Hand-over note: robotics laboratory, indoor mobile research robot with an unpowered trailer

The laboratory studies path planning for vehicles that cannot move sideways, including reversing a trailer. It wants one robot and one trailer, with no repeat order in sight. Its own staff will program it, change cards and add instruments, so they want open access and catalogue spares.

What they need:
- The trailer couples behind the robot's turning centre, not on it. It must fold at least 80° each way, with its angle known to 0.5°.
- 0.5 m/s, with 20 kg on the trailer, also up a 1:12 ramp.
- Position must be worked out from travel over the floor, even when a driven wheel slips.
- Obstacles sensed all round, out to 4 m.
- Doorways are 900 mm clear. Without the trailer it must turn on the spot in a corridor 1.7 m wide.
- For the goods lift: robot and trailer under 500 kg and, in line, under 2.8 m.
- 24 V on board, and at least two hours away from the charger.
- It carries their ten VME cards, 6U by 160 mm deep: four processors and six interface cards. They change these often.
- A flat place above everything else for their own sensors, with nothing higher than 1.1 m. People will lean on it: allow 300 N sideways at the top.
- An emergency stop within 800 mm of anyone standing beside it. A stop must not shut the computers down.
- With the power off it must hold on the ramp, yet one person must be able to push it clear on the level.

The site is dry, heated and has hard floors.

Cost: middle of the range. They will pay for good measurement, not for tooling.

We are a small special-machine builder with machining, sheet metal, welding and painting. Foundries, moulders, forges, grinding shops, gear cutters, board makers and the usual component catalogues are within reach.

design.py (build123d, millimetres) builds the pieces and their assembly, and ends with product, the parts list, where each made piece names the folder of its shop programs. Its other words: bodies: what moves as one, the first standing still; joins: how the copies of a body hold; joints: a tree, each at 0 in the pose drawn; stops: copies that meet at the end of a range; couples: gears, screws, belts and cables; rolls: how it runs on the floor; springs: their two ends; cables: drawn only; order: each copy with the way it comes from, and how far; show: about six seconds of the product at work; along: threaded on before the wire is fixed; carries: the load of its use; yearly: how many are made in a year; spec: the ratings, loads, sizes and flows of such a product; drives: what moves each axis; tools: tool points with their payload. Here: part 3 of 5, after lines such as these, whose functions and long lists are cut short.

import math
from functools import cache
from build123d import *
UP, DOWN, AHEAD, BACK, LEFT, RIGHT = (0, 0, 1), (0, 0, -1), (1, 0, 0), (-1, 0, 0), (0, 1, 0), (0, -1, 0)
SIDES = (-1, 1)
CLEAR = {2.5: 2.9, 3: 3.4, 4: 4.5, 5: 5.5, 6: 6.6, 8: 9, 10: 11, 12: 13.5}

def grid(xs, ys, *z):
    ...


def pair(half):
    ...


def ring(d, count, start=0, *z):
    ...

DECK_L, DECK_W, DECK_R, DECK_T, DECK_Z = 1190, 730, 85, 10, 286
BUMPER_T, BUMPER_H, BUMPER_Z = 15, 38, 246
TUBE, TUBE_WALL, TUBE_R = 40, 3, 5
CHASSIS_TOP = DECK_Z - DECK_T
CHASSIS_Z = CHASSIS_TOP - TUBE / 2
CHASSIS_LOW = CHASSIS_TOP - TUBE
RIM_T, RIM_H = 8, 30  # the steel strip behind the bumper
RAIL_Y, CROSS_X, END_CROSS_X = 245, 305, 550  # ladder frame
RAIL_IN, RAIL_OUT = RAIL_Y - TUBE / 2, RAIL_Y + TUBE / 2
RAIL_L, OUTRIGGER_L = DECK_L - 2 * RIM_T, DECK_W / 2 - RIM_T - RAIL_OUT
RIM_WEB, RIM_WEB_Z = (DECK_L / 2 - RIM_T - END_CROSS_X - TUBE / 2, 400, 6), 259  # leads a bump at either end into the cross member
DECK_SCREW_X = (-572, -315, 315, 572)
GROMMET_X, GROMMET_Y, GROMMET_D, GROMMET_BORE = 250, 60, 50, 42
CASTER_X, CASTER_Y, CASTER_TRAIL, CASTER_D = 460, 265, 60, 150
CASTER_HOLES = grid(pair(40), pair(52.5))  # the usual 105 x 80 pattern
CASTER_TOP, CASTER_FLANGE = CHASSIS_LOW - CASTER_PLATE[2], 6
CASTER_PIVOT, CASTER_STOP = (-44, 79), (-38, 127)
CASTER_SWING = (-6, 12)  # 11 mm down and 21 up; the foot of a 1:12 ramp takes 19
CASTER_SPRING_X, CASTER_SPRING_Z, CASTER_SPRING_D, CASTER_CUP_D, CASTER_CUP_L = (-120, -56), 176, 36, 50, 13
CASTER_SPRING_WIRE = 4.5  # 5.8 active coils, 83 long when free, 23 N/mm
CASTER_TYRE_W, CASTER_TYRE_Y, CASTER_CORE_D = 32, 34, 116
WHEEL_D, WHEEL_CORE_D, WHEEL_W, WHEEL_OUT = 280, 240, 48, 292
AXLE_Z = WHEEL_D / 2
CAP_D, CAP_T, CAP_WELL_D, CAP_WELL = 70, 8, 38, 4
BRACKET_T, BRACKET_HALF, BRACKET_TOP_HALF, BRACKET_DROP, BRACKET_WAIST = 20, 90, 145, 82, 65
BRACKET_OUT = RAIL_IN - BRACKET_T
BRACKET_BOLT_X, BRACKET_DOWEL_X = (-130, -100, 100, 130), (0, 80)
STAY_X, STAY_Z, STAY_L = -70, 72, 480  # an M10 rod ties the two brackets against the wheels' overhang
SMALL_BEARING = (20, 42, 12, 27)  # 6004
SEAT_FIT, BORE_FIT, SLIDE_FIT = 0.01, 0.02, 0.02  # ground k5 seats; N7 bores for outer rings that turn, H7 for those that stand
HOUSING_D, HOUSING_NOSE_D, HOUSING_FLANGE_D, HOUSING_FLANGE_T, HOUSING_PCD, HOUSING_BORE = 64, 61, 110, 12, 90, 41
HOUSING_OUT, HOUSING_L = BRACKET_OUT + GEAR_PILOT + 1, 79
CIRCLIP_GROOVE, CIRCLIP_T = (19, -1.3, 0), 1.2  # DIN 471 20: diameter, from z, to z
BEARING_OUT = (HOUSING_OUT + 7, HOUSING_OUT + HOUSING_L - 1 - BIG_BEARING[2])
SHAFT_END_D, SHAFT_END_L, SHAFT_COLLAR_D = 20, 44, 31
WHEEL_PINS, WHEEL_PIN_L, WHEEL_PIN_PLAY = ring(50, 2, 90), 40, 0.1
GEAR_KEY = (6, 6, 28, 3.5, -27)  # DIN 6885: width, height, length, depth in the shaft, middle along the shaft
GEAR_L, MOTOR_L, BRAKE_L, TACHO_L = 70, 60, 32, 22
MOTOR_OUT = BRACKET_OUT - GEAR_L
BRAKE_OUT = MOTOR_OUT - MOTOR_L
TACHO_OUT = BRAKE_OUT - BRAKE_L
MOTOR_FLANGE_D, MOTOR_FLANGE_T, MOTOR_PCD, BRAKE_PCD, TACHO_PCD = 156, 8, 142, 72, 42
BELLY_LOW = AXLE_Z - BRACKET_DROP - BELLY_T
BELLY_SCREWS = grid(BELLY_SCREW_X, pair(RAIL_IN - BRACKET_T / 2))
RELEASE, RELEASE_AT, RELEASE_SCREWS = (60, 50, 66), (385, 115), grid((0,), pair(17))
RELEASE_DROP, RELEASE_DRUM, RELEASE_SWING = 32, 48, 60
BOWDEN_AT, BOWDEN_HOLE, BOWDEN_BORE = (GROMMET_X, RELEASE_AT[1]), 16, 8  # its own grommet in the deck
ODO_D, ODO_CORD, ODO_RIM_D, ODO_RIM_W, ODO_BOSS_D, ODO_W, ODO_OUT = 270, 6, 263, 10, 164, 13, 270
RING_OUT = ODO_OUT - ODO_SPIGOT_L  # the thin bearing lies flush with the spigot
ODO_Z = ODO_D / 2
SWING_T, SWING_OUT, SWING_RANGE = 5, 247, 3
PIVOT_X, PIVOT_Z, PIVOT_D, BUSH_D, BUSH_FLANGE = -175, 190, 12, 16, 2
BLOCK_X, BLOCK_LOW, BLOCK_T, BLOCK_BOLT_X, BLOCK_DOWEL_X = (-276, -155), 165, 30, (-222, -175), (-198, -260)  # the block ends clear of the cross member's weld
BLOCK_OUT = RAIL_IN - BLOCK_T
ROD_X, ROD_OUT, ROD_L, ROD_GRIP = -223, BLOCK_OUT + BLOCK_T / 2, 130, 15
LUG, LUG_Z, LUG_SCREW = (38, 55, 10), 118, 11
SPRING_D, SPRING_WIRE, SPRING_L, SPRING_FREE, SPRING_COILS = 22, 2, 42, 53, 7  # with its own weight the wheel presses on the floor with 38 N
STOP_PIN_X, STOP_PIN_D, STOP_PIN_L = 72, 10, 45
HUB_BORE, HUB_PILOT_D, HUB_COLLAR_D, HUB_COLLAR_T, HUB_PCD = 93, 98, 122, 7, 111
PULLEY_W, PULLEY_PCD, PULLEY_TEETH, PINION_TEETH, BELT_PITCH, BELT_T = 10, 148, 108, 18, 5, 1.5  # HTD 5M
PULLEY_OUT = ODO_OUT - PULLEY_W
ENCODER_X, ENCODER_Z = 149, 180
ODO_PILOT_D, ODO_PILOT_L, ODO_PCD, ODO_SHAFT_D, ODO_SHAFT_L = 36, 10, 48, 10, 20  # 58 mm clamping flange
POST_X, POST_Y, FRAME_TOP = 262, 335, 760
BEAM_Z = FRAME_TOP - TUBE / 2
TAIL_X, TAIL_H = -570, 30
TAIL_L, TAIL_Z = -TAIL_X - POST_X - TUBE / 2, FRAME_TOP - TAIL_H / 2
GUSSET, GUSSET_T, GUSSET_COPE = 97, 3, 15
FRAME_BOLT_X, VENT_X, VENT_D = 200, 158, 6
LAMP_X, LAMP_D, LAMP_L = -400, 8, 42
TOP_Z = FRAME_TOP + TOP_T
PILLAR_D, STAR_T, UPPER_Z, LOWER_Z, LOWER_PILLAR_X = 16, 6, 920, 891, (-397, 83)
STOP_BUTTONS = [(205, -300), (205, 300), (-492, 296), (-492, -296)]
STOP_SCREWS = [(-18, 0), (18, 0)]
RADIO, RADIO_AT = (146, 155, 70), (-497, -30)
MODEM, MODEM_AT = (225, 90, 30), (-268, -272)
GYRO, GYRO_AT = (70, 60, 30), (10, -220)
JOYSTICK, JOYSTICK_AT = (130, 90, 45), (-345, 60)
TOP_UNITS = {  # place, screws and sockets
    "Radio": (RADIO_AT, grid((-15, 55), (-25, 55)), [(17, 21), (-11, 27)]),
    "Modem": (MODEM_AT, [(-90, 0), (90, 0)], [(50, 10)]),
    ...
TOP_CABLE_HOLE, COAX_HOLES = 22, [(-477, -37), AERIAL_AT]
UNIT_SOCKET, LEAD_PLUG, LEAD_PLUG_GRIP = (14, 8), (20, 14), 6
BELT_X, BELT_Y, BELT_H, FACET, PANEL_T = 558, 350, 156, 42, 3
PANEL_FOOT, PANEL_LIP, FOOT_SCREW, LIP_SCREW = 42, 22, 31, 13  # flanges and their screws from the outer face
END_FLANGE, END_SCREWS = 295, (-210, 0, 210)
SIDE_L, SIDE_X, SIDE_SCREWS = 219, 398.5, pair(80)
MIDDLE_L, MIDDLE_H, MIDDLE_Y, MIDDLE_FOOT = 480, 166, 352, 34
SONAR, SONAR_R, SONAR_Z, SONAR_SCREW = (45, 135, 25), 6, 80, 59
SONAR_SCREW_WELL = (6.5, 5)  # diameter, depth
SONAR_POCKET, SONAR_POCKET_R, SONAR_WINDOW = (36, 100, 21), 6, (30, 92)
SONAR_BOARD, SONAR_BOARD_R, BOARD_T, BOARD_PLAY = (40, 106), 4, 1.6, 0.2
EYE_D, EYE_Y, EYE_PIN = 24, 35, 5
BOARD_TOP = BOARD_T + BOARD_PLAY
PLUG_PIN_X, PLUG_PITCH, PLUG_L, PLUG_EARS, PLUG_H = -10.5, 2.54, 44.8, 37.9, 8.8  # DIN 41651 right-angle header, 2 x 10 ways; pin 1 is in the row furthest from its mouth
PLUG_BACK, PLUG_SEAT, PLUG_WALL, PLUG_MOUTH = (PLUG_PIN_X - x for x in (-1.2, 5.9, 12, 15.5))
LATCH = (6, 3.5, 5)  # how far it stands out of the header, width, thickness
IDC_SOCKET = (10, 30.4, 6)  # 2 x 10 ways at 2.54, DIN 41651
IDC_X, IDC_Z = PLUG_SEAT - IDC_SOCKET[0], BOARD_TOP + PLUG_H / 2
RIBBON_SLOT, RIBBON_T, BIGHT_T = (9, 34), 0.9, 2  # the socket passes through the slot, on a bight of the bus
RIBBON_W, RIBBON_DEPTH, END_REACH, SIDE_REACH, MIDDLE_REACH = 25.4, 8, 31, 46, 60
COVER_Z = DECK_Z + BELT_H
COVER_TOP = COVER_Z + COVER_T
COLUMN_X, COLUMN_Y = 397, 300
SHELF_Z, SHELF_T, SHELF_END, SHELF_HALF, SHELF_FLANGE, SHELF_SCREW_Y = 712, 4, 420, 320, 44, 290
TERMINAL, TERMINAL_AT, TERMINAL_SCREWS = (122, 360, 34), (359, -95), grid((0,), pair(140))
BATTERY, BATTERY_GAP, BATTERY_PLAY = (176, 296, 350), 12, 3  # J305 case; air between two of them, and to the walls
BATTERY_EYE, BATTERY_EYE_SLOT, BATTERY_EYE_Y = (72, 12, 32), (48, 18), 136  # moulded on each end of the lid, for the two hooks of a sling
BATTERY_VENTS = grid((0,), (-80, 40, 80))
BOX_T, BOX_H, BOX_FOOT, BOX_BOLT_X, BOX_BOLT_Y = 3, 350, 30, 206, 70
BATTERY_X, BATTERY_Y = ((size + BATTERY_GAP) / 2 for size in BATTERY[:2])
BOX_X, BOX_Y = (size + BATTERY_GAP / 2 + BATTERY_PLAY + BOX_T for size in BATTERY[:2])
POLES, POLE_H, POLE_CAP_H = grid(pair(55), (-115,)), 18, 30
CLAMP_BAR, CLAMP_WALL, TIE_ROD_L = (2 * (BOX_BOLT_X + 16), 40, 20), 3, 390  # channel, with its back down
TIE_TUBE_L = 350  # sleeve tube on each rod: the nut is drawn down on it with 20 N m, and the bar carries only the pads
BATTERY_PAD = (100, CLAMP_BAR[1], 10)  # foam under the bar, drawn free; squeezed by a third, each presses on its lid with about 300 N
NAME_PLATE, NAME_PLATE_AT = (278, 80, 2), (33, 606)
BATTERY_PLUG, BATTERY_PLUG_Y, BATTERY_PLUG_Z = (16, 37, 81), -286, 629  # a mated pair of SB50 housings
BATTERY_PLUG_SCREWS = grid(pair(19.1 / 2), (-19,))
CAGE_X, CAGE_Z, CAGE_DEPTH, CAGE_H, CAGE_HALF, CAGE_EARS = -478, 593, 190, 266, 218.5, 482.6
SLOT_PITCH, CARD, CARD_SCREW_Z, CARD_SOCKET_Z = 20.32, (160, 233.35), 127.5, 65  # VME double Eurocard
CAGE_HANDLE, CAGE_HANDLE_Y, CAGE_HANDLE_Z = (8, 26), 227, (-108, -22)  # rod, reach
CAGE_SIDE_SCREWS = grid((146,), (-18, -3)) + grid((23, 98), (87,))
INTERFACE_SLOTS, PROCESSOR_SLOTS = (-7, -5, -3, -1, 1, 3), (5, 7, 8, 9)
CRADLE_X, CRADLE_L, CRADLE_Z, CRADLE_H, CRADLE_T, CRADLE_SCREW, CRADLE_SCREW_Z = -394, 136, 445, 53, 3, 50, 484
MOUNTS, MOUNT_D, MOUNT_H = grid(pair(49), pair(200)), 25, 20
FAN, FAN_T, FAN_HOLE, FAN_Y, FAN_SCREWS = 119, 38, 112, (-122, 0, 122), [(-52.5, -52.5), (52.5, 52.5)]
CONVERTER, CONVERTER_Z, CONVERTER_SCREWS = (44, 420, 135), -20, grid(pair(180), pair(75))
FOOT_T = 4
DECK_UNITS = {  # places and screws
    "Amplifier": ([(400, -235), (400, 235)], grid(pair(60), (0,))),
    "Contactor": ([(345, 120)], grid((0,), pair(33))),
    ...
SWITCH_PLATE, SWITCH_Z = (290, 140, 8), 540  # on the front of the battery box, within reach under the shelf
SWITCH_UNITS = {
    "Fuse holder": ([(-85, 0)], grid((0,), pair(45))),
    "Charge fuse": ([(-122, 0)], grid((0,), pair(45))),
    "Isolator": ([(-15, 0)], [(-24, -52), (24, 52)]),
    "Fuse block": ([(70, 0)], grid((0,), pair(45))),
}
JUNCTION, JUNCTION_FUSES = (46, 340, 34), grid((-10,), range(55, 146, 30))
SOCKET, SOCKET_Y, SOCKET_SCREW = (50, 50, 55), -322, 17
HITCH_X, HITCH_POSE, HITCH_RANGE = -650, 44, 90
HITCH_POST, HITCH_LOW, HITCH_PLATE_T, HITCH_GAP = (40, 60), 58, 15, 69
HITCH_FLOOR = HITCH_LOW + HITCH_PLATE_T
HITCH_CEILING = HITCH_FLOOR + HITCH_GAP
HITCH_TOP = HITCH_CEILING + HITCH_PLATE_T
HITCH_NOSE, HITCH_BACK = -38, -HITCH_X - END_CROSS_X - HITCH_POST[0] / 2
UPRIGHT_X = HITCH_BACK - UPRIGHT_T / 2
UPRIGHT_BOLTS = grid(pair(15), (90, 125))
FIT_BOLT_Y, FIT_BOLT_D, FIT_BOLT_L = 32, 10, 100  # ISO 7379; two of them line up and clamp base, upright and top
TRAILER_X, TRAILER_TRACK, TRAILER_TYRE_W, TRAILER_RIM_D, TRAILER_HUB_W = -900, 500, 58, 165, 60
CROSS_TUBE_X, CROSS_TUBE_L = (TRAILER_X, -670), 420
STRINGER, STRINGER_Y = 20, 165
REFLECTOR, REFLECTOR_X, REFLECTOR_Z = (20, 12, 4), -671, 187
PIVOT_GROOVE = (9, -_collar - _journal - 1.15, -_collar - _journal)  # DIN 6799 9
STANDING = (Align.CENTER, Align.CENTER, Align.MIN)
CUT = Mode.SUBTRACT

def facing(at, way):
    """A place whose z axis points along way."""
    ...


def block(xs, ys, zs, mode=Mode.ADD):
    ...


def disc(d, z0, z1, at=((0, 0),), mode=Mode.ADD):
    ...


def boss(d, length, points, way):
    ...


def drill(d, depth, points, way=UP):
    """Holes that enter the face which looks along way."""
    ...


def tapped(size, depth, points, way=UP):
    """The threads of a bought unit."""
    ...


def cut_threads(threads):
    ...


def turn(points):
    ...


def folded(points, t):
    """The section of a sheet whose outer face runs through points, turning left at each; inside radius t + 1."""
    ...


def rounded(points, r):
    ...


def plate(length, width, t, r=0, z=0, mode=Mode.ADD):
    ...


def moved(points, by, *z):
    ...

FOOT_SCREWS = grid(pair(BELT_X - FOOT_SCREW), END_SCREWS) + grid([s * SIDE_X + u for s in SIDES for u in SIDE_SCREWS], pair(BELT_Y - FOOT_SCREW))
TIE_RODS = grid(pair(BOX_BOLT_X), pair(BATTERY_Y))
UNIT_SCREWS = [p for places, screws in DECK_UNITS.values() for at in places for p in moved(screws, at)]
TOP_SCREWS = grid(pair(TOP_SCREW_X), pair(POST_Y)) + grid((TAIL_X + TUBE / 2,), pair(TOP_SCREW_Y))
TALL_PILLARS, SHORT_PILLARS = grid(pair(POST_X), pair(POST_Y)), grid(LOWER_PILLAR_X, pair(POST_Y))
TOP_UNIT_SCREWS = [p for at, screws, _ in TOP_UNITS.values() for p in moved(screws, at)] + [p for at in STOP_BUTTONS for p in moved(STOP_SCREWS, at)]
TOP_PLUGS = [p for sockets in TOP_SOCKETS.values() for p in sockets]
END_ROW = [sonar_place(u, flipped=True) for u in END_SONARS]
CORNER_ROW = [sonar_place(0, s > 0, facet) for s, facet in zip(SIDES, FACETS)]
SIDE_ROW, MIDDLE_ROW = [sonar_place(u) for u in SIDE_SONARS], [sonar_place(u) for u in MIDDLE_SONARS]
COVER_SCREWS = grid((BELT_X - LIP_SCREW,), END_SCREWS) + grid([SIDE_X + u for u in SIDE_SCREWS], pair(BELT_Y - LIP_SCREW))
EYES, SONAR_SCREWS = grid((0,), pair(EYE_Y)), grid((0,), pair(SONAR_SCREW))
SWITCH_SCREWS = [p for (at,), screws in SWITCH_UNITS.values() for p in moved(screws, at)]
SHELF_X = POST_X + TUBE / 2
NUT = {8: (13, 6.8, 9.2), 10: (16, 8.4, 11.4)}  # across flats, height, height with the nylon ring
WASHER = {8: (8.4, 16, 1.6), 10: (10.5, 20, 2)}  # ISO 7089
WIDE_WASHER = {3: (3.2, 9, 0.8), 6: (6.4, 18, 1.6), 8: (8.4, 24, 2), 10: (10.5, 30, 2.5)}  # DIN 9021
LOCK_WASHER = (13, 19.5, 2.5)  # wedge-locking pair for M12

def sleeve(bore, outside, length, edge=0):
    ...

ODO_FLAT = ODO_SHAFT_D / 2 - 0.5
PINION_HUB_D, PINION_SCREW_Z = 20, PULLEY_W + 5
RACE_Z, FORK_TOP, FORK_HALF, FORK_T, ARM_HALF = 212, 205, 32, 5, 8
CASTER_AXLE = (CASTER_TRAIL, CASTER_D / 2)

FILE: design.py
def make_caster_arm():
    """The fork's stop pin runs in its curved slot."""
    heel, pin, play = CASTER_SPRING_X[1], Vector(CASTER_STOP) - Vector(CASTER_PIVOT), 0.4
    low, high = CASTER_SWING
    spare = math.degrees(play / pin.length)
    outline = [(heel, 64), (76, 55), (84, 90), (124, 152), (112, 164), (52, 98), (-14, 100), (-14, 140), (-30, 192), (heel, 192)]
    with BuildLine(mode=Mode.PRIVATE) as track:
        CenterArc(CASTER_PIVOT, pin.length, math.degrees(math.atan2(pin.Y, pin.X)) - high + spare, high - low - 2 * spare)
    with BuildPart() as part:
        with BuildSketch(Plane.XZ):
            add(rounded(outline, 4))
            with Locations(CASTER_PIVOT):
                Circle(6.03, mode=CUT)
            with Locations(CASTER_AXLE):
                Circle(10.03, mode=CUT)
            SlotArc(track.edge(), 10 + 2 * play, mode=CUT)
        extrude(amount=ARM_HALF, both=True)
        boss(CASTER_SPRING_D + 2, 3, [(heel, 0, CASTER_SPRING_Z)], AHEAD)
    return part.part


def make_caster_spring():
    return sleeve(CASTER_SPRING_D - 2 * CASTER_SPRING_WIRE, CASTER_SPRING_D, CASTER_SPRING_X[1] - CASTER_SPRING_X[0])


def make_caster_wheel():
    """Both cores on their axle."""
    inner, outer, r = CASTER_TYRE_Y - CASTER_TYRE_W / 2, CASTER_TYRE_Y + CASTER_TYRE_W / 2, CASTER_CORE_D / 2
    half = [(10, ARM_HALF + 0.2), (16, ARM_HALF + 0.2), (16, inner), (r, inner), (r, outer), (r - 8, outer), (r - 14, outer - 7), (r - 19, outer - 7), (r - 23, outer - 2), (14, outer - 2), (12, outer + 1), (0, outer + 1)]
    with BuildPart() as part:
        turn([(x, -z) for x, z in half[::-1]] + half)
    return part.part


def make_caster_tyre():
    with BuildPart() as part:
        Cylinder(CASTER_D / 2, CASTER_TYRE_W)
        fillet(part.edges().filter_by(GeomType.CIRCLE), 6)
        Cylinder(CASTER_CORE_D / 2, CASTER_TYRE_W, mode=CUT)
    return part.part


# ---- Trailer wheel, about its middle
def make_trailer_tyre():
    r0, r1, half = TRAILER_RIM_D / 2, WHEEL_D / 2, TRAILER_TYRE_W / 2
    with BuildPart() as part:
        with BuildSketch(Plane.XZ) as section:
            Polygon((r0, 6 - half), (r0 + 14, -half), (r1, -half), (r1, half), (r0 + 14, half), (r0, half - 6), align=None)
            fillet(section.vertices().group_by(Axis.X)[-1], 17)
            with Locations((r1, -11), (r1, 0), (r1, 11)):
                Rectangle(5, 2.5, mode=CUT)
        revolve(axis=Axis.Z)
    return part.part


def make_trailer_rim():
    r, seat, hub, lip = TRAILER_RIM_D / 2, (SMALL_BEARING[1] - 2 * BORE_FIT) / 2, TRAILER_HUB_W / 2, TRAILER_TYRE_W / 2 - 6
    shoulder = hub - SMALL_BEARING[2] - 0.3
    half = [(seat - 3, shoulder), (seat, shoulder), (seat, hub), (seat + 4, hub), (seat + 7, 10), (seat + 14, 3), (r - 20, 3), (r - 6, lip), (r, lip)]
    with BuildPart() as part:
        turn([(x, -z) for x, z in half] + half[::-1])
    return part.part


def make_reflector():
    with BuildPart() as part:
        plate(*REFLECTOR, r=3)
    return part.part


# ---- Sonar parts, in the housing's frame
def make_transducer():
    with BuildPart() as part:
        disc(EYE_D - 0.1, 13, SONAR[2] + 0.5)
        disc(EYE_D + 3, SONAR_POCKET[2] - 2, SONAR_POCKET[2])
        disc(EYE_D - 6, SONAR[2] - 3, SONAR[2] + 0.5, mode=CUT)
        disc(0.9, -1, 13, grid(pair(EYE_PIN), (0,)))
    return part.part


def idc_socket(mode=Mode.ADD):
    _, width, height = IDC_SOCKET
    block((IDC_X, PLUG_SEAT), pair(width / 2), (IDC_Z - height / 2, IDC_Z + height / 2), mode)


def make_sonar_plug():  # the latches are drawn shut; their hooks, the key and the pins are left off
    (reach, width, t), end = LATCH, IDC_SOCKET[1] / 2
    half = [(PLUG_BACK, PLUG_L / 2), (PLUG_SEAT, PLUG_L / 2), (PLUG_MOUTH, PLUG_EARS / 2), (PLUG_MOUTH, end), (PLUG_WALL, end - 1)]
    with BuildPart() as part:
        with BuildSketch(Plane.XY.offset(BOARD_TOP)):
            Polygon(*half, *[(x, -y) for x, y in half[::-1]], align=None)
        extrude(amount=PLUG_H)
        with Locations(*grid((0,), pair(end + BOARD_PLAY + width / 2), IDC_Z)):
            block((PLUG_MOUTH - reach, PLUG_WALL), pair(width / 2), pair(t / 2))
        idc_socket(CUT)
    return part.part


def make_bus_socket():
    with BuildPart() as part:
        idc_socket()
    return part.part


def make_sonar_ribbon(reach):
    """A bight of the bus: it runs out to its socket, and back beside itself."""
    top, bend = IDC_Z + BIGHT_T / 2, -reach - BIGHT_T / 2
    with BuildPart() as part:
        for inset in (0, BIGHT_T - RIBBON_T):
            extrude(Plane.XZ * folded([(IDC_X, top - inset), (bend + inset, top - inset), (bend + inset, -RIBBON_DEPTH)], RIBBON_T), RIBBON_W / 2, both=True)
        block((IDC_X - RIBBON_T, IDC_X), pair(RIBBON_W / 2), (top - BIGHT_T, top))
    return part.part


# ---- Rack, about the middle of its front rails; a card about its slot
CARD_SLOTS = INTERFACE_SLOTS + PROCESSOR_SLOTS
CARD_Y, RAIL_Z, BACKPLANE_X = (-7, -7 + BOARD_T), CAGE_H / 2 - 11, CARD[0] + 12
CAGE_NUTS = tapped(4, 5, [(CAGE_DEPTH, y, CONVERTER_Z + z) for y, z in CONVERTER_SCREWS], AHEAD) + [
    t for s in SIDES for t in tapped(4, 5, [(CRADLE_X + x - CAGE_X, s * CAGE_HALF, CRADLE_SCREW_Z - CAGE_Z) for x in pair(CRADLE_SCREW)], (0, s, 0))
]
CAGE_THREADS = CAGE_NUTS + tapped(2.5, 8, [(0, k * SLOT_PITCH, z) for k in CARD_SLOTS for z in pair(CARD_SCREW_Z)], BACK)


def make_card_cage():
    t, high = 2.5, pair(CAGE_H / 2)
    with BuildPart() as part:
        block((CAGE_DEPTH - t, CAGE_DEPTH), pair(CAGE_HALF), high)
        for s in SIDES:
            block((0, CAGE_DEPTH), sorted((s * CAGE_HALF, s * (CAGE_HALF - t))), high)
            block((0, t), sorted((s * CAGE_HALF, s * CAGE_EARS / 2)), high)
            rails = sorted((s * RAIL_Z, s * CAGE_H / 2))
            for xs in ((0, 14), (BACKPLANE_X - 14, BACKPLANE_X)):
                block(xs, pair(CAGE_HALF), rails)
            with Locations(*grid((0,), [k * SLOT_PITCH for k in CARD_SLOTS], 0)):
                block((0, CARD[0]), (CARD_Y[0] - 2, CARD_Y[1] + 2), sorted((s * (CARD[1] / 2 - 2.5), s * RAIL_Z)))  # card guides
        with Locations(*grid((0,), [k * SLOT_PITCH for k in CARD_SLOTS], 0)):
            block((0, CARD[0]), (CARD_Y[0] - 0.2, CARD_Y[1] + 0.2), pair(CARD[1] / 2 + 0.2), CUT)
        block((156, 170), pair(CAGE_HALF), (-28, 20), CUT)  # cable slots in both sides
        drill(7, t, [(0, y, z) for y in pair(232.5) for z in pair(95.25) + pair(38.1)], BACK)
        for s in SIDES:
            boss(5, 1.5, [(x, s * CAGE_HALF, z) for x, z in CAGE_SIDE_SCREWS], (0, s, 0))  # screw heads
            (rod, reach), (low, top), y = CAGE_HANDLE, CAGE_HANDLE_Z, s * CAGE_HANDLE_Y
            with BuildLine(mode=Mode.PRIVATE) as handle:
                FilletPolyline((0, y, low), (-reach, y, low), (-reach, y, top), (0, y, top), radius=rod)
            with BuildSketch(Plane((0, y, low), z_dir=BACK)):
                Circle(rod / 2)
            sweep(path=handle.wire())
        for nut in CAGE_NUTS:
            inward = Vector(nut["to"]) - Vector(nut["from"])
            boss(8, inward.length, [nut["from"]], inward)
        cut_threads(CAGE_THREADS)
    return part.part


def make_backplane():
    with BuildPart() as part:
        block((BACKPLANE_X, BACKPLANE_X + 3), pair(CAGE_HALF - 4), pair(CAGE_H / 2 - 2))
        with Locations(*[(0, k * SLOT_PITCH, z) for k in range(-10, 11) for z in pair(66.7)]):
            block((CARD[0], BACKPLANE_X), (-5, 5), pair(44))  # DIN 41612, 96 ways
    return part.part


def make_card(chips):
    with BuildPart() as part:
        block((0, CARD[0]), CARD_Y, pair(CARD[1] / 2))
        with Locations(*[(0, 0, z) for z in pair(66.7)]):
            block((CARD[0] - 10, CARD[0]), (CARD_Y[1], 5), pair(44))
        for x, z, length, height in chips:
            block((x, x + length), (CARD_Y[1], CARD_Y[1] + 4), (z, z + height))
    return part.part


def make_processor_card():
    return make_card([(70, 20, 36, 36), (25, 30, 28, 28)] + [(x, z, 24, 10) for x in (30, 65, 100) for z in (-90, -60, -30)])


def make_interface_card():
    return make_card([(x, z, 32, 14) for x in (35, 90) for z in (-80, -30, 20, 70)])


def make_card_panel():
    with BuildPart() as part:
        block((-2.5, 0), pair(10), pair(CAGE_H / 2 - 2))
        with Locations(*[(0, 0, z) for z in pair(114)]):
            block((-16, -2.5), pair(8), pair(4))  # handles
        with Locations(*[(0, 0, z) for z in pair(CARD_SOCKET_Z)]):
            block((-8, -2.5), pair(5), pair(22))  # sockets
            block((-8, -3), pair(3), pair(18), CUT)
        drill(CLEAR[2.5], 2.5, [(0, 0, z) for z in pair(CARD_SCREW_Z)], AHEAD)
    return part.part


RIBBON_SLOTS = INTERFACE_SLOTS[:5]
RIBBON_FOOT = (DECK_UNITS["Junction box"][0][0][0] - CAGE_X, DECK_Z + JUNCTION[2] - CAGE_Z)


def make_rack_ribbon():
    x, z = RIBBON_FOOT
    with BuildPart() as part:
        with BuildSketch(Plane.XZ):
            with BuildLine():
                FilletPolyline((-16, CARD_SOCKET_Z), (-52, CARD_SOCKET_Z), (-72, -10), (-33, -85), (-33, -170), (x, -215), (x, z + 8), radius=18)
            trace(line_width=RIBBON_W)
        extrude(amount=0.5, both=True)
        block((-16, -3), pair(3), (CARD_SOCKET_Z - 18, CARD_SOCKET_Z + 18))
        block((x - 18, x + 18), pair(3), (z - 5, z + 8))
    return part.part


def make_fan():
    with BuildPart() as part:
        plate(FAN, FAN, FAN_T, 6, -FAN_T)
        disc(FAN_HOLE, -FAN_T, 0, mode=CUT)
        disc(48, -FAN_T, -4)
        with Locations((0, 0, -FAN_T + 2)):
            Box(FAN - 4, 6, 4)
            Box(6, FAN - 4, 4)
        for d in (68, 90):  # finger guard
            with BuildSketch(Plane.XY.offset(-FAN_T)):
                Circle(d / 2 + 1)
                Circle(d / 2 - 1, mode=CUT)
            extrude(amount=2)
        with Locations(*[Rot(0, 0, 72 * k) * Pos(36, 0, -FAN_T / 2) * Rot(40, 0, 0) for k in range(5)]):
            Box(34, 30, 1.5)
        disc(4.3, -FAN_T, 0, grid(pair(FAN_SCREWS[1][0]), pair(FAN_SCREWS[1][1])), CUT)
    return part.part


def make_converter():
    depth, width, height = CONVERTER
    with BuildPart() as part:
        block((0, 3), pair(width / 2), pair(height / 2 + 15))
        block((0, depth - 14), pair(width / 2), pair(height / 2))
        with Locations(*[(0, 0, 16 * k) for k in range(-4, 5)]):
            block((0, depth), pair(width / 2), pair(2))
        drill(CLEAR[4], 3, [(3, y, z) for y, z in CONVERTER_SCREWS], AHEAD)
    return part.part


# ---- Power and control, standing on z = 0
def foot(name, length, width):
    plate(length, width, FOOT_T, 3)
    disc(CLEAR[4], 0, FOOT_T, (DECK_UNITS | SWITCH_UNITS)[name][1], CUT)


AMPLIFIER_H, CONTACTOR_H, RELAY_H, STUD_H, TAB_H, MINUS_H = 38, 82, 74, 38, 32, 32  # to the terminals
CONTACTOR_STUDS, FUSE_STUDS, MINUS_STUDS = grid(pair(16), pair(9)), grid((0,), pair(26)), grid((0,), (-27, -9, 9, 27))
ISOLATOR_STUDS, BLOCK_STUD, BLOCK_TABS = grid((0,), pair(44)), (0, -30), grid((16,), range(-12, 25, 12))


def make_amplifier():
    with BuildPart() as part:
        foot("Amplifier", 130, 76)
        block(pair(52), pair(38), (FOOT_T, 28))
        block(pair(45), pair(7), (28, AMPLIFIER_H))  # terminals
    return part.part


def make_contactor():
    with BuildPart() as part:
        foot("Contactor", 44, 80)
        disc(42, FOOT_T, 45)
        plate(54, 36, 24, 4, 45)
        disc(10, 69, CONTACTOR_H, CONTACTOR_STUDS)
        boss(8, 32, grid((-16,), pair(9), 74), AHEAD)  # precharge resistors
    return part.part


def make_safety_relay():
    with BuildPart() as part:
        foot("Safety relay", 45, 108)
        plate(45, 84, RELAY_H - FOOT_T, 2, FOOT_T)
        plate(41, 40, 10, 2, RELAY_H)
    return part.part


def make_fuse_holder():
    with BuildPart() as part:
        foot("Fuse holder", 30, 104)
        plate(28, 72, 22, 3, FOOT_T)
        disc(14, 26, STUD_H, FUSE_STUDS)
    return part.part


def make_fuse_block():
    with BuildPart() as part:
        foot("Fuse block", 50, 104)
        plate(46, 76, 22, 3, FOOT_T)
        disc(12, 26, STUD_H, [BLOCK_STUD])
        disc(6, 26, TAB_H, BLOCK_TABS)
        with Locations(*moved(BLOCK_TABS, (-22, 0), 26)):
            Box(19, 5, 6, align=STANDING)  # blade fuses
    return part.part


def make_minus_bar():
    with BuildPart() as part:
        foot("Minus bar", 26, 104)
        plate(20, 74, 14, 2, FOOT_T)
        disc(10, 18, MINUS_H, MINUS_STUDS)
    return part.part


def make_junction_box():
    with BuildPart() as part:
        foot("Junction box", JUNCTION[0], JUNCTION[1] + 30)
        plate(*JUNCTION, r=3)
        with Locations(*grid((0,), [k * SLOT_PITCH for k in RIBBON_SLOTS], JUNCTION[2])):
            block(pair(18), pair(3), (-5, 0), CUT)
        disc(13, JUNCTION[2], JUNCTION[2] + 10, JUNCTION_FUSES)
    return part.part


def make_charging_socket():
    with BuildPart() as part:
        plate(*SOCKET, 4, -SOCKET[2])
        disc(CLEAR[5], -SOCKET[2], 0, grid((0,), pair(SOCKET_SCREW)), CUT)
        drill(8, 4, [(0, -SOCKET[1] / 2, z) for z in (-20, -38)], RIGHT)
    return part.part


def make_battery():
    width, t, height = BATTERY_EYE
    with BuildPart() as part:
        plate(*BATTERY, r=8)
        chamfer(part.faces().sort_by(Axis.Z)[0].edges(), 4)
        disc(26, BATTERY[2], BATTERY[2] + 14, BATTERY_VENTS)
        disc(16, BATTERY[2], BATTERY[2] + POLE_H, POLES)
        with BuildSketch(*[Plane.XZ.offset(y) for y in pair(BATTERY_EYE_Y)]):
            with Locations((0, BATTERY[2])):
                RectangleRounded(width, 2 * height, 14)
            with Locations((0, BATTERY[2] + 2)):
                SlotOverall(*BATTERY_EYE_SLOT, align=(Align.CENTER, Align.MIN), mode=CUT)
        extrude(amount=t / 2, both=True)
    return part.part


def make_battery_pad():
    with BuildPart() as part:
        plate(*BATTERY_PAD, r=3)
    return part.part


def make_pole_cap():
    with BuildPart() as part:
        disc(28, 0, POLE_CAP_H)
        fillet(part.edges().sort_by(Axis.Z)[-1], 8)
        disc(16, 0, POLE_H, mode=CUT)
        disc(8, 0, POLE_CAP_H, mode=CUT)
    return part.part


def make_battery_plug():
    depth, width, height = BATTERY_PLUG
    with BuildPart() as part:
        block((0, depth), pair(width / 2), pair(height / 2))
        chamfer(part.faces().sort_by(Axis.X)[-1].edges(), 2)
        drill(3.7, depth, [(depth, y, z) for y, z in BATTERY_PLUG_SCREWS], AHEAD)
    return part.part


def under(screws):
    return tapped(4, 13, moved(screws, (0, 0), 0), DOWN)


def case(size, r, screws, sockets=()):
    plate(*size, r)
    cut_threads(under(screws))
    for spot in sockets:
        disc(UNIT_SOCKET[0], -UNIT_SOCKET[1], 0, [spot])


def make_isolator():
    with BuildPart() as part:
        foot("Isolator", 68, 124)
        plate(60, 60, 32, 8, FOOT_T)
        disc(14, FOOT_T, STUD_H, ISOLATOR_STUDS)
        disc(44, 36, 46)
        plate(12, 50, 16, 4, 46)
    return part.part


def make_stop_base():
    with BuildPart() as part:
        disc(64, 0, 24)
        fillet(part.edges().sort_by(Axis.Z)[-1], 6)
        disc(22.5, 8, 24, mode=CUT)  # 22 mm push-button hole
        disc(UNIT_SOCKET[0], -UNIT_SOCKET[1], 0)
        cut_threads(under(STOP_SCREWS))
    return part.part


def make_stop_button():  # drawn pulled out; its push and latch are inside the unit
    with BuildPart() as part:
        turn([(0, 8), (11.25, 8), (11.25, 33), (20, 40), (20, 46), (14, 50), (0, 51)])
    return part.part


# The units on the top deck are plain cases
def make_radio():
    with BuildPart() as part:
        case(RADIO, 3, *TOP_UNITS["Radio"][1:])
    return part.part


def make_modem():
    with BuildPart() as part:
        case(MODEM, 8, *TOP_UNITS["Modem"][1:])
    return part.part


def make_gyro():
    with BuildPart() as part:
        case(GYRO, 4, *TOP_UNITS["Gyro"][1:])
    return part.part


def make_joystick():
    with BuildPart() as part:
        case(JOYSTICK, 10, *TOP_UNITS["Joystick"][1:])
        turn([(0, 45), (24, 45), (6, 56), (6, 62), (11, 65), (11, 76), (0, 80)])
        disc(20, JOYSTICK[2], JOYSTICK[2] + 8, [(45, -20)])  # enable button
    return part.part

def make_aerial():
    with BuildPart() as part:
        turn([(0, 0), (25, 0), (25, 14), (16, 24), (5, 26), (4, 108), (0, 110)])
        cut_threads(under(TOP_UNITS["Aerial"][1]))
    return part.part


def make_lamp():
    with BuildPart() as part:
        disc(13, 0, 5)
        fillet(part.edges().sort_by(Axis.Z)[-1], 3)
        disc(LAMP_D - 0.1, -LAMP_L, 0)
    return part.part


LID_LIFT, LID = 28, (165, 360, 8)


def make_terminal():
    with BuildPart() as part:
        case(TERMINAL, 4, TERMINAL_SCREWS, [(0, 0)])
        with Locations(*grid((12 - TERMINAL[0] / 2,), pair(TERMINAL[1] / 2 - 20), TERMINAL[2])):
            Box(16, 24, LID_LIFT, align=STANDING)
        disc(12, TERMINAL[2], TERMINAL[2] + LID_LIFT, grid((TERMINAL[0] / 2 - 10,), pair(TERMINAL[1] / 2 - 10)))  # the lid's rests
    return part.part


def make_terminal_lid():  # drawn fast on its hinge posts
    with BuildPart() as part:
        plate(*LID, r=8)
    return part.part


# ---- Where every copy lies
def at(points, z=0):
    return [Pos(p[0], p[1], p[2] if len(p) > 2 else z) for p in points]


def heads(points, way=UP):
    return [facing(p, way) for p in points]


def within(frames, places):
    return [frame * place for frame in frames for place in places]


def axial(out, x=0, z=AXLE_Z, way=1):
    """On both sides, with z pointing outward (or inward) and x up."""
    return [Location(Plane((x, s * out, z), x_dir=UP, z_dir=(0, s * way, 0))) for s in SIDES]


def beside(out, t, x=0, z=AXLE_Z):
    """On both sides, for a plate of thickness t with x forward and y up."""
    return [Location(Plane((x, y, z), x_dir=AHEAD, z_dir=RIGHT)) for y in (-out, out + t)]


def across(out, points, way=1):
    """On both sides, at each (x, z)."""
    return [axial(out, x, z, way)[k] for k in (0, 1) for x, z in points]


ACROSS, UPRIGHT, ABOUT, OVER = Rot(0, 0, 90), Rot(0, 90, 0), Rot(0, 0, 180), Rot(180, 0, 0)
HANDS = [Location(), ABOUT]
END_PANELS = [Pos(s * BELT_X, 0, DECK_Z) * Rot(0, 0, s * 90) for s in SIDES]
SIDE_PANELS = [Pos(x, s * BELT_Y, DECK_Z) * hand for s, hand in zip(SIDES, HANDS) for x in pair(SIDE_X)]
MIDDLE_PANELS = [Pos(0, s * MIDDLE_Y, DECK_Z + TUBE) * hand for s, hand in zip(SIDES, HANDS)]
END_SONAR_PLACES = within(END_PANELS, END_ROW + CORNER_ROW)
SIDE_SONAR_PLACES, MIDDLE_SONAR_PLACES = within(SIDE_PANELS, SIDE_ROW), within(MIDDLE_PANELS, MIDDLE_ROW)
SONARS = END_SONAR_PLACES + SIDE_SONAR_PLACES + MIDDLE_SONAR_PLACES
CASTER_SPOTS = grid(pair(CASTER_X), pair(CASTER_Y))
CASTERS = at(CASTER_SPOTS)
CASTER_WHEELS = within(CASTERS, [facing((CASTER_AXLE[0], 0, CASTER_AXLE[1]), LEFT)])
BATTERIES = [Pos(x, s * BATTERY_Y, DECK_Z + BOX_T) * hand for s, hand in zip(SIDES, HANDS) for x in pair(BATTERY_X)]
CLAMP_Z = DECK_Z + BOX_T + NUT[8][1] + TIE_TUBE_L
CAGE = Pos(CAGE_X, 0, CAGE_Z)
CRADLE = Pos(CRADLE_X, 0, CRADLE_Z)
HITCH = Pos(HITCH_X, 0, 0)
TRAILER = HITCH * Rot(0, 0, HITCH_POSE)
TRAILER_WHEELS = [TRAILER * place for place in axial(TRAILER_TRACK / 2, TRAILER_X)]
TRAILER_BEARINGS = within(TRAILER_WHEELS, at([(0, 0, -TRAILER_HUB_W / 2), (0, 0, TRAILER_HUB_W / 2 - SMALL_BEARING[2])]))
TRAILER_BOLTS = grid(CROSS_TUBE_X, pair(STRINGER_Y))
HITCH_BEARINGS = within([HITCH], at([(0, 0, HITCH_FLOOR - SMALL_BEARING[2]), (0, 0, HITCH_CEILING)]))
TAIL_BEARINGS, WHEEL_BEARINGS = (axial(out) for out in BEARING_OUT)
BELL = HITCH * Pos(0, 0, HITCH_TOP)
PLATE_FACE = SWING_OUT + SWING_T
PIVOT, ENCODER = (PIVOT_X, PIVOT_Z), (ENCODER_X, ENCODER_Z)
RAIL_BOLTS = grid(BRACKET_BOLT_X, (CHASSIS_Z,))
BLOCK_BOLTS = grid(BLOCK_BOLT_X, (CHASSIS_Z,))
RODS = grid((ROD_X,), pair(ROD_OUT))
SPRING_Z = LUG_Z - SPRING_L
ROD_NUT_Z = SPRING_Z - WIDE_WASHER[10][2] - NUT[10][1]
STAY = (STAY_X, STAY_Z)
SWITCH_FACE = Location(Plane((BOX_X + SWITCH_PLATE[2], 0, SWITCH_Z), x_dir=LEFT, z_dir=AHEAD))
BATTERY_PLUGS = [Pos(s * BOX_X, BATTERY_PLUG_Y, BATTERY_PLUG_Z) * hand for s, hand in zip(SIDES[::-1], HANDS)]
BATTERY_PLUG_HEADS = within(BATTERY_PLUGS, heads([(BATTERY_PLUG[0], y, z) for y, z in BATTERY_PLUG_SCREWS], AHEAD))
SHELF_SPOTS = grid((SHELF_X,), pair(SHELF_SCREW_Y), BEAM_Z)
SOCKET_SPOTS = moved(grid((0,), pair(SOCKET_SCREW)), (POST_X, SOCKET_Y))
RELEASE_PIVOT = (*RELEASE_AT, SHELF_Z - RELEASE_DROP)
FAN_SPOTS = [p for y in FAN_Y for p in moved(FAN_SCREWS, (0, y))]
FIT_BOLTS = grid((UPRIGHT_X,), pair(FIT_BOLT_Y))
ODO_LEAD_Y, SIGNAL_LEAD_Y, BUTTON_LEAD_TIE = 156, GROMMET_Y + 8, (POST_X - TUBE / 2, 0, BEAM_Z)
REAR_LEAD_TIE = (TAIL_X + TUBE, 60, TAIL_Z)  # beside the radio's plugs; keeps the lead above the cards
PLUG_END_Z = TOP_Z - UNIT_SOCKET[1] + LEAD_PLUG_GRIP - LEAD_PLUG[1]
TERMINAL_PLUG = (*TERMINAL_AT, PLUG_END_Z - TOP_Z + SHELF_Z + SHELF_T)
SLEEVES = {
    "rail": across(RAIL_OUT, RAIL_BOLTS + BLOCK_BOLTS),
    "deck": heads(grid(DECK_SCREW_X, pair(RAIL_Y), CHASSIS_LOW), DOWN),
    "hitch": within([HITCH], heads([(HITCH_BACK + HITCH_POST[0], y, z) for y, z in UPRIGHT_BOLTS], AHEAD)),
    "frame": at(grid(pair(FRAME_BOLT_X), pair(POST_Y), DECK_Z + TUBE)),
}
BELT_TILT = math.degrees(math.atan2(ENCODER_Z - ODO_Z, ENCODER_X))


def slots(numbers):
    return [CAGE * Pos(0, k * SLOT_PITCH, 0) for k in numbers]


PLACES = {
    # chassis
    "Rail": [Pos(0, s * RAIL_Y, CHASSIS_Z) * hand for s, hand in zip(SIDES, HANDS)],
    "Cross member": within(at(grid(pair(END_CROSS_X) + pair(CROSS_X), (0,), CHASSIS_Z)), [ACROSS]),
    "Outrigger": [Pos(x, s * (RAIL_OUT + OUTRIGGER_L / 2), CHASSIS_Z) * Rot(0, 0, -s * 90) for s in SIDES for x in pair(POST_X)],
    "Rim strip": within([Pos(0, 0, CHASSIS_TOP - RIM_H)], HANDS),
    "Rim web": at(grid(pair(END_CROSS_X + (TUBE + RIM_WEB[0]) / 2), (0,), RIM_WEB_Z)),
    "Caster plate": at(grid(pair(CASTER_X), (0,), CASTER_TOP)),
    "Hitch post": [Pos(-END_CROSS_X, 0, (CHASSIS_LOW + HITCH_LOW) / 2) * UPRIGHT],
    "Deck": [Pos(0, 0, CHASSIS_TOP)],
    "Deck screw": SLEEVES["deck"],
    "Sleeve": [place for places in SLEEVES.values() for place in places],
    "Bumper": [Pos(0, 0, BUMPER_Z)],
    "Grommet": at(grid(pair(GROMMET_X), pair(GROMMET_Y), DECK_Z)),
    # casters
    "Caster top": CASTERS,
    "Caster fork": CASTERS,
    "Caster arm": CASTERS,
    "Caster spring": within(CASTERS, [facing((CASTER_SPRING_X[0], 0, CASTER_SPRING_Z), AHEAD)]),
    "Caster wheel": CASTER_WHEELS,
    "Caster tyre": within(CASTER_WHEELS, at(grid((0,), (0,), -CASTER_TYRE_Y) + grid((0,), (0,), CASTER_TYRE_Y))),
    "Caster screw": within(CASTERS, heads(moved(CASTER_HOLES, (0, 0), CASTER_TOP - CASTER_FLANGE), DOWN)),
    # drive units
    "Drive bracket": beside(BRACKET_OUT, BRACKET_T),
    "Bracket dowel": across(BRACKET_OUT, grid(BRACKET_DOWEL_X, (CHASSIS_Z,))),
    "Bracket bolt": across(BRACKET_OUT, RAIL_BOLTS, -1),
    "Bracket nut": across(RAIL_OUT, RAIL_BOLTS),
    "Stay": [facing((STAY_X, STAY_L / 2, STAY_Z), LEFT)],
    "Stay nut": axial(BRACKET_OUT, *STAY, -1),
    "Stay lock nut": axial(RAIL_IN, *STAY),
    "Bearing housing": axial(HOUSING_OUT),
    "Bearing clip": axial(BEARING_OUT[0] - CIRCLIP_T),
    "Housing screw": within(axial(RAIL_IN + HOUSING_FLANGE_T), at(ring(HOUSING_PCD, 4, 45))),
    "Wheel bearing inner": WHEEL_BEARINGS,
    "Wheel bearing outer": WHEEL_BEARINGS,
    "Tail bearing inner": TAIL_BEARINGS,
    "Tail bearing outer": TAIL_BEARINGS,
    "Wheel shaft": axial(BEARING_OUT[0]),
    "Gearbox key": within(axial(BEARING_OUT[0]), [Pos(SHAFT_END_D / 2 - GEAR_KEY[3], 0, GEAR_KEY[4])]),
    "Wheel pin": within(axial(WHEEL_OUT + WHEEL_W - CAP_T - 0.5 - WHEEL_PIN_L), at(WHEEL_PINS)),
    "Drive wheel": axial(WHEEL_OUT),
    "Drive tyre": axial(WHEEL_OUT),
    "Hub cap": axial(WHEEL_OUT + WHEEL_W - CAP_T),
    "Hub lock washer": axial(WHEEL_OUT + WHEEL_W - CAP_WELL),
    "Hub screw": axial(WHEEL_OUT + WHEEL_W - CAP_WELL + LOCK_WASHER[2]),
    "Gearbox case": axial(BRACKET_OUT),
    "Gearbox output": axial(BRACKET_OUT),
    "Gearbox input": axial(BRACKET_OUT),
    "Motor stator": axial(MOTOR_OUT),
    "Motor rotor": axial(MOTOR_OUT),
    "Motor screw": within(axial(MOTOR_OUT), heads(ring(MOTOR_PCD, 4, 45, -MOTOR_FLANGE_T), DOWN)),
    "Brake body": axial(BRAKE_OUT),
    "Brake disc": axial(BRAKE_OUT),
    "Brake lever": axial(BRAKE_OUT),
    "Brake screw": within(axial(BRAKE_OUT), heads(ring(BRAKE_PCD, 3, 60, -BRAKE_L), DOWN)),
    "Motor encoder": axial(TACHO_OUT),
    "Code disc": axial(TACHO_OUT),
    "Motor encoder screw": within(axial(TACHO_OUT), heads(ring(TACHO_PCD, 2, 90, -TACHO_L), DOWN)),
    "Belly cover": [Pos(0, 0, BELLY_LOW)],
    "Belly screw": heads(moved(BELLY_SCREWS, (0, 0), BELLY_LOW), DOWN),
    "Release case": at([RELEASE_AT], SHELF_Z),
    "Release handle": [Pos(RELEASE_PIVOT) * Rot(0, RELEASE_SWING, 0)],
    "Release screw": at(moved(RELEASE_SCREWS, RELEASE_AT, SHELF_Z + SHELF_T)),
    "Bowden grommet": at([BOWDEN_AT], DECK_Z),
    # odometers
    "Swing plate": beside(SWING_OUT, SWING_T, 0, ODO_Z),
    "Stop pin": axial(PLATE_FACE - STOP_PIN_L, STOP_PIN_X, ODO_Z),
    "Odometer hub": axial(PLATE_FACE, 0, ODO_Z),
    "Odometer hub screw": within(axial(SWING_OUT, 0, ODO_Z, -1), at(ring(HUB_PCD, 4))),
    "Ring bearing inner": axial(RING_OUT, 0, ODO_Z),
    "Ring bearing outer": axial(RING_OUT, 0, ODO_Z),
    "Odometer wheel": axial(ODO_OUT, 0, ODO_Z),
    "Odometer tyre": axial(ODO_OUT + ODO_RIM_W / 2, 0, ODO_Z),
    "Ring pulley": axial(PULLEY_OUT, 0, ODO_Z),
    "Ring pulley screw": within(axial(PULLEY_OUT, 0, ODO_Z, -1), at(ring(PULLEY_PCD, 4, 45))),
    "Odometer belt": within(beside(PULLEY_OUT + PULLEY_W / 2, 0, 0, ODO_Z), [Rot(0, 0, BELT_TILT)]),
    "Odometer encoder": axial(SWING_OUT, *ENCODER),
    "Odometer encoder shaft": axial(SWING_OUT, *ENCODER),
    "Odometer encoder washer": within(axial(PLATE_FACE, *ENCODER), at(ring(ODO_PCD, 3))),
    "Odometer encoder screw": within(axial(PLATE_FACE, *ENCODER), at(ring(ODO_PCD, 3), WIDE_WASHER[3][2])),
    "Encoder pulley": axial(PULLEY_OUT, *ENCODER),
    "Pulley set screw": within(axial(PULLEY_OUT, *ENCODER), [facing((ODO_FLAT + 5, 0, PINION_SCREW_Z), AHEAD)]),
    "Pivot block": beside(BLOCK_OUT, BLOCK_T, *PIVOT),
    "Block dowel": across(BLOCK_OUT, grid(BLOCK_DOWEL_X, (CHASSIS_Z,))),
    "Block bolt": across(BLOCK_OUT, BLOCK_BOLTS, -1),
    "Block nut": across(RAIL_OUT, BLOCK_BOLTS),
    "Pivot bush": [place for places in zip(axial(RAIL_IN, *PIVOT), axial(BLOCK_OUT, *PIVOT, -1)) for place in places],
    "Pivot pin": axial(SWING_OUT, *PIVOT),
    "Pivot clip": axial(SWING_OUT + PIVOT_GROOVE[1] + 0.025, *PIVOT),
    "Pivot washer": axial(PLATE_FACE, *PIVOT),
    "Pivot screw": axial(PLATE_FACE + WIDE_WASHER[6][2], *PIVOT),
    "Spring lug": [Pos(ROD_X, s * SWING_OUT, LUG_Z) * hand for s, hand in zip(SIDES, HANDS)],
    "Lug screw": across(PLATE_FACE, [(ROD_X + x, LUG_Z + LUG[2] / 2) for x in pair(LUG_SCREW)]),
    "Spring rod": at(RODS, BLOCK_LOW + ROD_GRIP),
    "Spring rod nut": at(RODS, BLOCK_LOW - NUT[10][1]),
    "Odometer spring": at(RODS, SPRING_Z),
    "Spring washer": at(RODS, SPRING_Z - WIDE_WASHER[10][2]),
    "Spring nut": at(RODS, ROD_NUT_Z),
    "Spring lock nut": at(RODS, ROD_NUT_Z - NUT[10][1]),
    # frame and top
    "Post": within(at(TALL_PILLARS, (FRAME_TOP + DECK_Z) / 2), [UPRIGHT]),
    "Sill": [Pos(0, s * POST_Y, DECK_Z + TUBE / 2) * hand for s, hand in zip(SIDES, HANDS)],
    "Side beam": [Pos(0, s * POST_Y, BEAM_Z) * hand for s, hand in zip(SIDES, HANDS)],
    "Cross beam": within(at(grid(pair(POST_X), (0,), BEAM_Z)), [ACROSS]),
    "Tail beam": at(grid((TAIL_X + TAIL_L / 2,), pair(POST_Y), TAIL_Z)),
    "Rear beam": [Pos(TAIL_X + TUBE / 2, 0, TAIL_Z) * ACROSS],
    "Gusset": beside(POST_Y + TUBE / 2 - TUBE_R - GUSSET_T, GUSSET_T, TAIL_X + TAIL_L, FRAME_TOP - TAIL_H),
    "Tube plug": [Location(Plane((TAIL_X, y, TAIL_Z), x_dir=LEFT, z_dir=BACK)) for y in pair(POST_Y)],
    "Pilot lamp": [facing((LAMP_X, -POST_Y - TUBE / 2, TAIL_Z), RIGHT)],
    "Frame washer": within(SLEEVES["frame"], [Pos(0, 0, PANEL_T)]),
    "Frame bolt": within(SLEEVES["frame"], [Pos(0, 0, PANEL_T + WASHER[8][2])]),
    "Rivet nut": at(TOP_SCREWS, FRAME_TOP) + heads(SHELF_SPOTS, AHEAD) + heads(moved(SOCKET_SPOTS, (0, 0), CHASSIS_LOW), DOWN),
    "Top deck": [Pos(0, 0, FRAME_TOP)],
    "Top deck screw": at(TOP_SCREWS, TOP_Z),
    "Tall pillar": at(TALL_PILLARS, TOP_Z),
    "Short pillar": at(SHORT_PILLARS, TOP_Z),
    "Pillar foot screw": heads(moved(TALL_PILLARS + SHORT_PILLARS, (0, 0), FRAME_TOP), DOWN),
    "Lower star": [Pos(0, 0, LOWER_Z)],
    "Lower star screw": at(SHORT_PILLARS, LOWER_Z + STAR_T),
    "Upper star": [Pos(0, 0, UPPER_Z)],
    "Upper star screw": at(TALL_PILLARS, UPPER_Z + STAR_T),
    "Stop button base": at(STOP_BUTTONS, TOP_Z),
    "Stop button": at(STOP_BUTTONS, TOP_Z),
    **{name: at([spot], TOP_Z) for name, (spot, _, _) in TOP_UNITS.items()},
    "Top unit screw": heads(moved(TOP_UNIT_SCREWS, (0, 0), FRAME_TOP), DOWN),
    "Lead bush": heads(moved(COAX_HOLES, (0, 0), FRAME_TOP), DOWN),
    "Lead plug": at(TOP_PLUGS + [TERMINAL_PLUG], PLUG_END_Z),
    # sonar belt
    "End panel": END_PANELS,
    "Side panel": SIDE_PANELS,
    "Middle panel": MIDDLE_PANELS,
    "Panel nut": within(END_PANELS, heads(grid(END_SCREWS, (LIP_SCREW,), BELT_H - PANEL_T), DOWN)) + within(SIDE_PANELS, heads(grid(SIDE_SCREWS, (LIP_SCREW,), BELT_H - PANEL_T), DOWN)),
    "Panel screw": at(FOOT_SCREWS, DECK_Z + PANEL_T),
    "Sonar housing": SONARS,
    "Sonar board": within(SONARS, [Pos(0, 0, BOARD_PLAY)]),
    "Transducer": within(SONARS, at(EYES)),
    "Sonar plug": SONARS,
    "Bus socket": SONARS,
    "End ribbon": END_SONAR_PLACES,
    "Side ribbon": SIDE_SONAR_PLACES,
    "Middle ribbon": MIDDLE_SONAR_PLACES,
    "Sonar nut": within(SONARS, heads(moved(SONAR_SCREWS, (0, 0), -PANEL_T), DOWN)),
    "Sonar screw": within(SONARS, at(SONAR_SCREWS, SONAR[2] - SONAR_SCREW_WELL[1])),
    "Front cover": [Pos(0, 0, COVER_Z)],
    "Rear cover": [Pos(0, 0, COVER_Z) * ABOUT],
    "Cover screw": within(HANDS, at(COVER_SCREWS, COVER_TOP)),
    # front shelf
    "Column": at(grid((COLUMN_X,), pair(COLUMN_Y), COVER_TOP)),
    "Column foot screw": heads(grid((COLUMN_X,), pair(COLUMN_Y), COVER_Z), DOWN),
    "Column top screw": at(grid((COLUMN_X,), pair(COLUMN_Y), SHELF_Z + SHELF_T)),
    "Shelf": [Pos(SHELF_X, 0, SHELF_Z)],
    "Shelf screw": within(heads(SHELF_SPOTS, AHEAD), [Pos(0, 0, SHELF_T)]),
    "Terminal": at([TERMINAL_AT], SHELF_Z + SHELF_T),
    "Terminal lid": at([(TERMINAL_AT[0] + (TERMINAL[0] - LID[0]) / 2, TERMINAL_AT[1])], SHELF_Z + SHELF_T + TERMINAL[2] + LID_LIFT),
    "Terminal screw": heads(moved(TERMINAL_SCREWS, TERMINAL_AT, SHELF_Z), DOWN),
    # batteries
    "Battery trough": [Pos(0, 0, DECK_Z)],
    "Battery wall": within(HANDS, [Pos(BOX_X - BOX_T, 0, DECK_Z)]),
    "Battery box screw": at(grid(pair(BOX_BOLT_X), pair(BOX_BOLT_Y), DECK_Z + BOX_T)),
    "Battery": BATTERIES,
    "Battery spacer": at(grid(pair(BATTERY_X), (0,), DECK_Z + BOX_T)) + within(at(grid((0,), pair(BATTERY_Y), DECK_Z + BOX_T)), [ACROSS]),
    "Battery pad": [Pos(x, y, CLAMP_Z - BATTERY_PAD[2]) for y in pair(BATTERY_Y) for x in pair(BATTERY_X)],
    "Pole cap": within(BATTERIES, at(POLES, BATTERY[2])),
    "Tie rod": at(TIE_RODS, CHASSIS_TOP + TIE_ROD_L),
    "Tie rod lock nut": at(TIE_RODS, DECK_Z + BOX_T),
    "Tie tube": at(TIE_RODS, CLAMP_Z),
    "Clamp bar": at(grid((0,), pair(BATTERY_Y), CLAMP_Z)),
    "Tie rod nut": at(TIE_RODS, CLAMP_Z + CLAMP_WALL),
    "Name plate": [Location(Plane((NAME_PLATE_AT[0], -BOX_Y, NAME_PLATE_AT[1]), x_dir=AHEAD, z_dir=RIGHT))],
    "Battery plug": BATTERY_PLUGS[:1],
    "Service plug": BATTERY_PLUGS[1:],
    "Battery plug washer": BATTERY_PLUG_HEADS,
    "Battery plug screw": within(BATTERY_PLUG_HEADS, [Pos(0, 0, WIDE_WASHER[3][2])]),
    "Switch plate": [SWITCH_FACE * Pos(0, 0, -SWITCH_PLATE[2])],
    **{name: within([SWITCH_FACE], at(spots)) for name, (spots, _) in SWITCH_UNITS.items()},
    "Switch unit screw": within([SWITCH_FACE], at(SWITCH_SCREWS, FOOT_T)),
    # rack
    "Rack pillar": at(moved(MOUNTS, (CRADLE_X, 0), DECK_Z)),
    "Rack pillar screw": heads(moved(MOUNTS, (CRADLE_X, 0), CHASSIS_TOP), DOWN),
    "Rack mount": within([CRADLE], at(MOUNTS, -MOUNT_H)),
    "Rack cradle": [CRADLE],
    "Cradle screw": within([CRADLE], at(MOUNTS, CRADLE_T)),
    "Fan": within([CRADLE], at(grid((0,), FAN_Y))),
    "Fan nut": within([CRADLE], at(FAN_SPOTS, CRADLE_T)),
    "Fan screw": within([CRADLE], heads(moved(FAN_SPOTS, (0, 0), -FAN_T), DOWN)),
    "Card cage": [CAGE],
    "Backplane": [CAGE],
    "Cage screw": across(CAGE_HALF + CRADLE_T, [(CRADLE_X + x, CRADLE_SCREW_Z) for x in pair(CRADLE_SCREW)]),
    "Processor card": slots(PROCESSOR_SLOTS),
    "Processor panel": slots(PROCESSOR_SLOTS),
    "Interface card": slots(INTERFACE_SLOTS),
    "Interface panel": slots(INTERFACE_SLOTS),
    "Card screw": within(slots(CARD_SLOTS), heads([(-2.5, 0, z) for z in pair(CARD_SCREW_Z)], BACK)),
    "Rack ribbon": slots(RIBBON_SLOTS),
    "Converter": [CAGE * Pos(CAGE_DEPTH, 0, CONVERTER_Z)],
    "Converter screw": within([CAGE], heads([(CAGE_DEPTH + 3, y, CONVERTER_Z + z) for y, z in CONVERTER_SCREWS], AHEAD)),
    # electrics on the deck
    **{name: at(spots, DECK_Z) for name, (spots, _) in DECK_UNITS.items()},
    "Deck unit screw": at(UNIT_SCREWS, DECK_Z + FOOT_T),
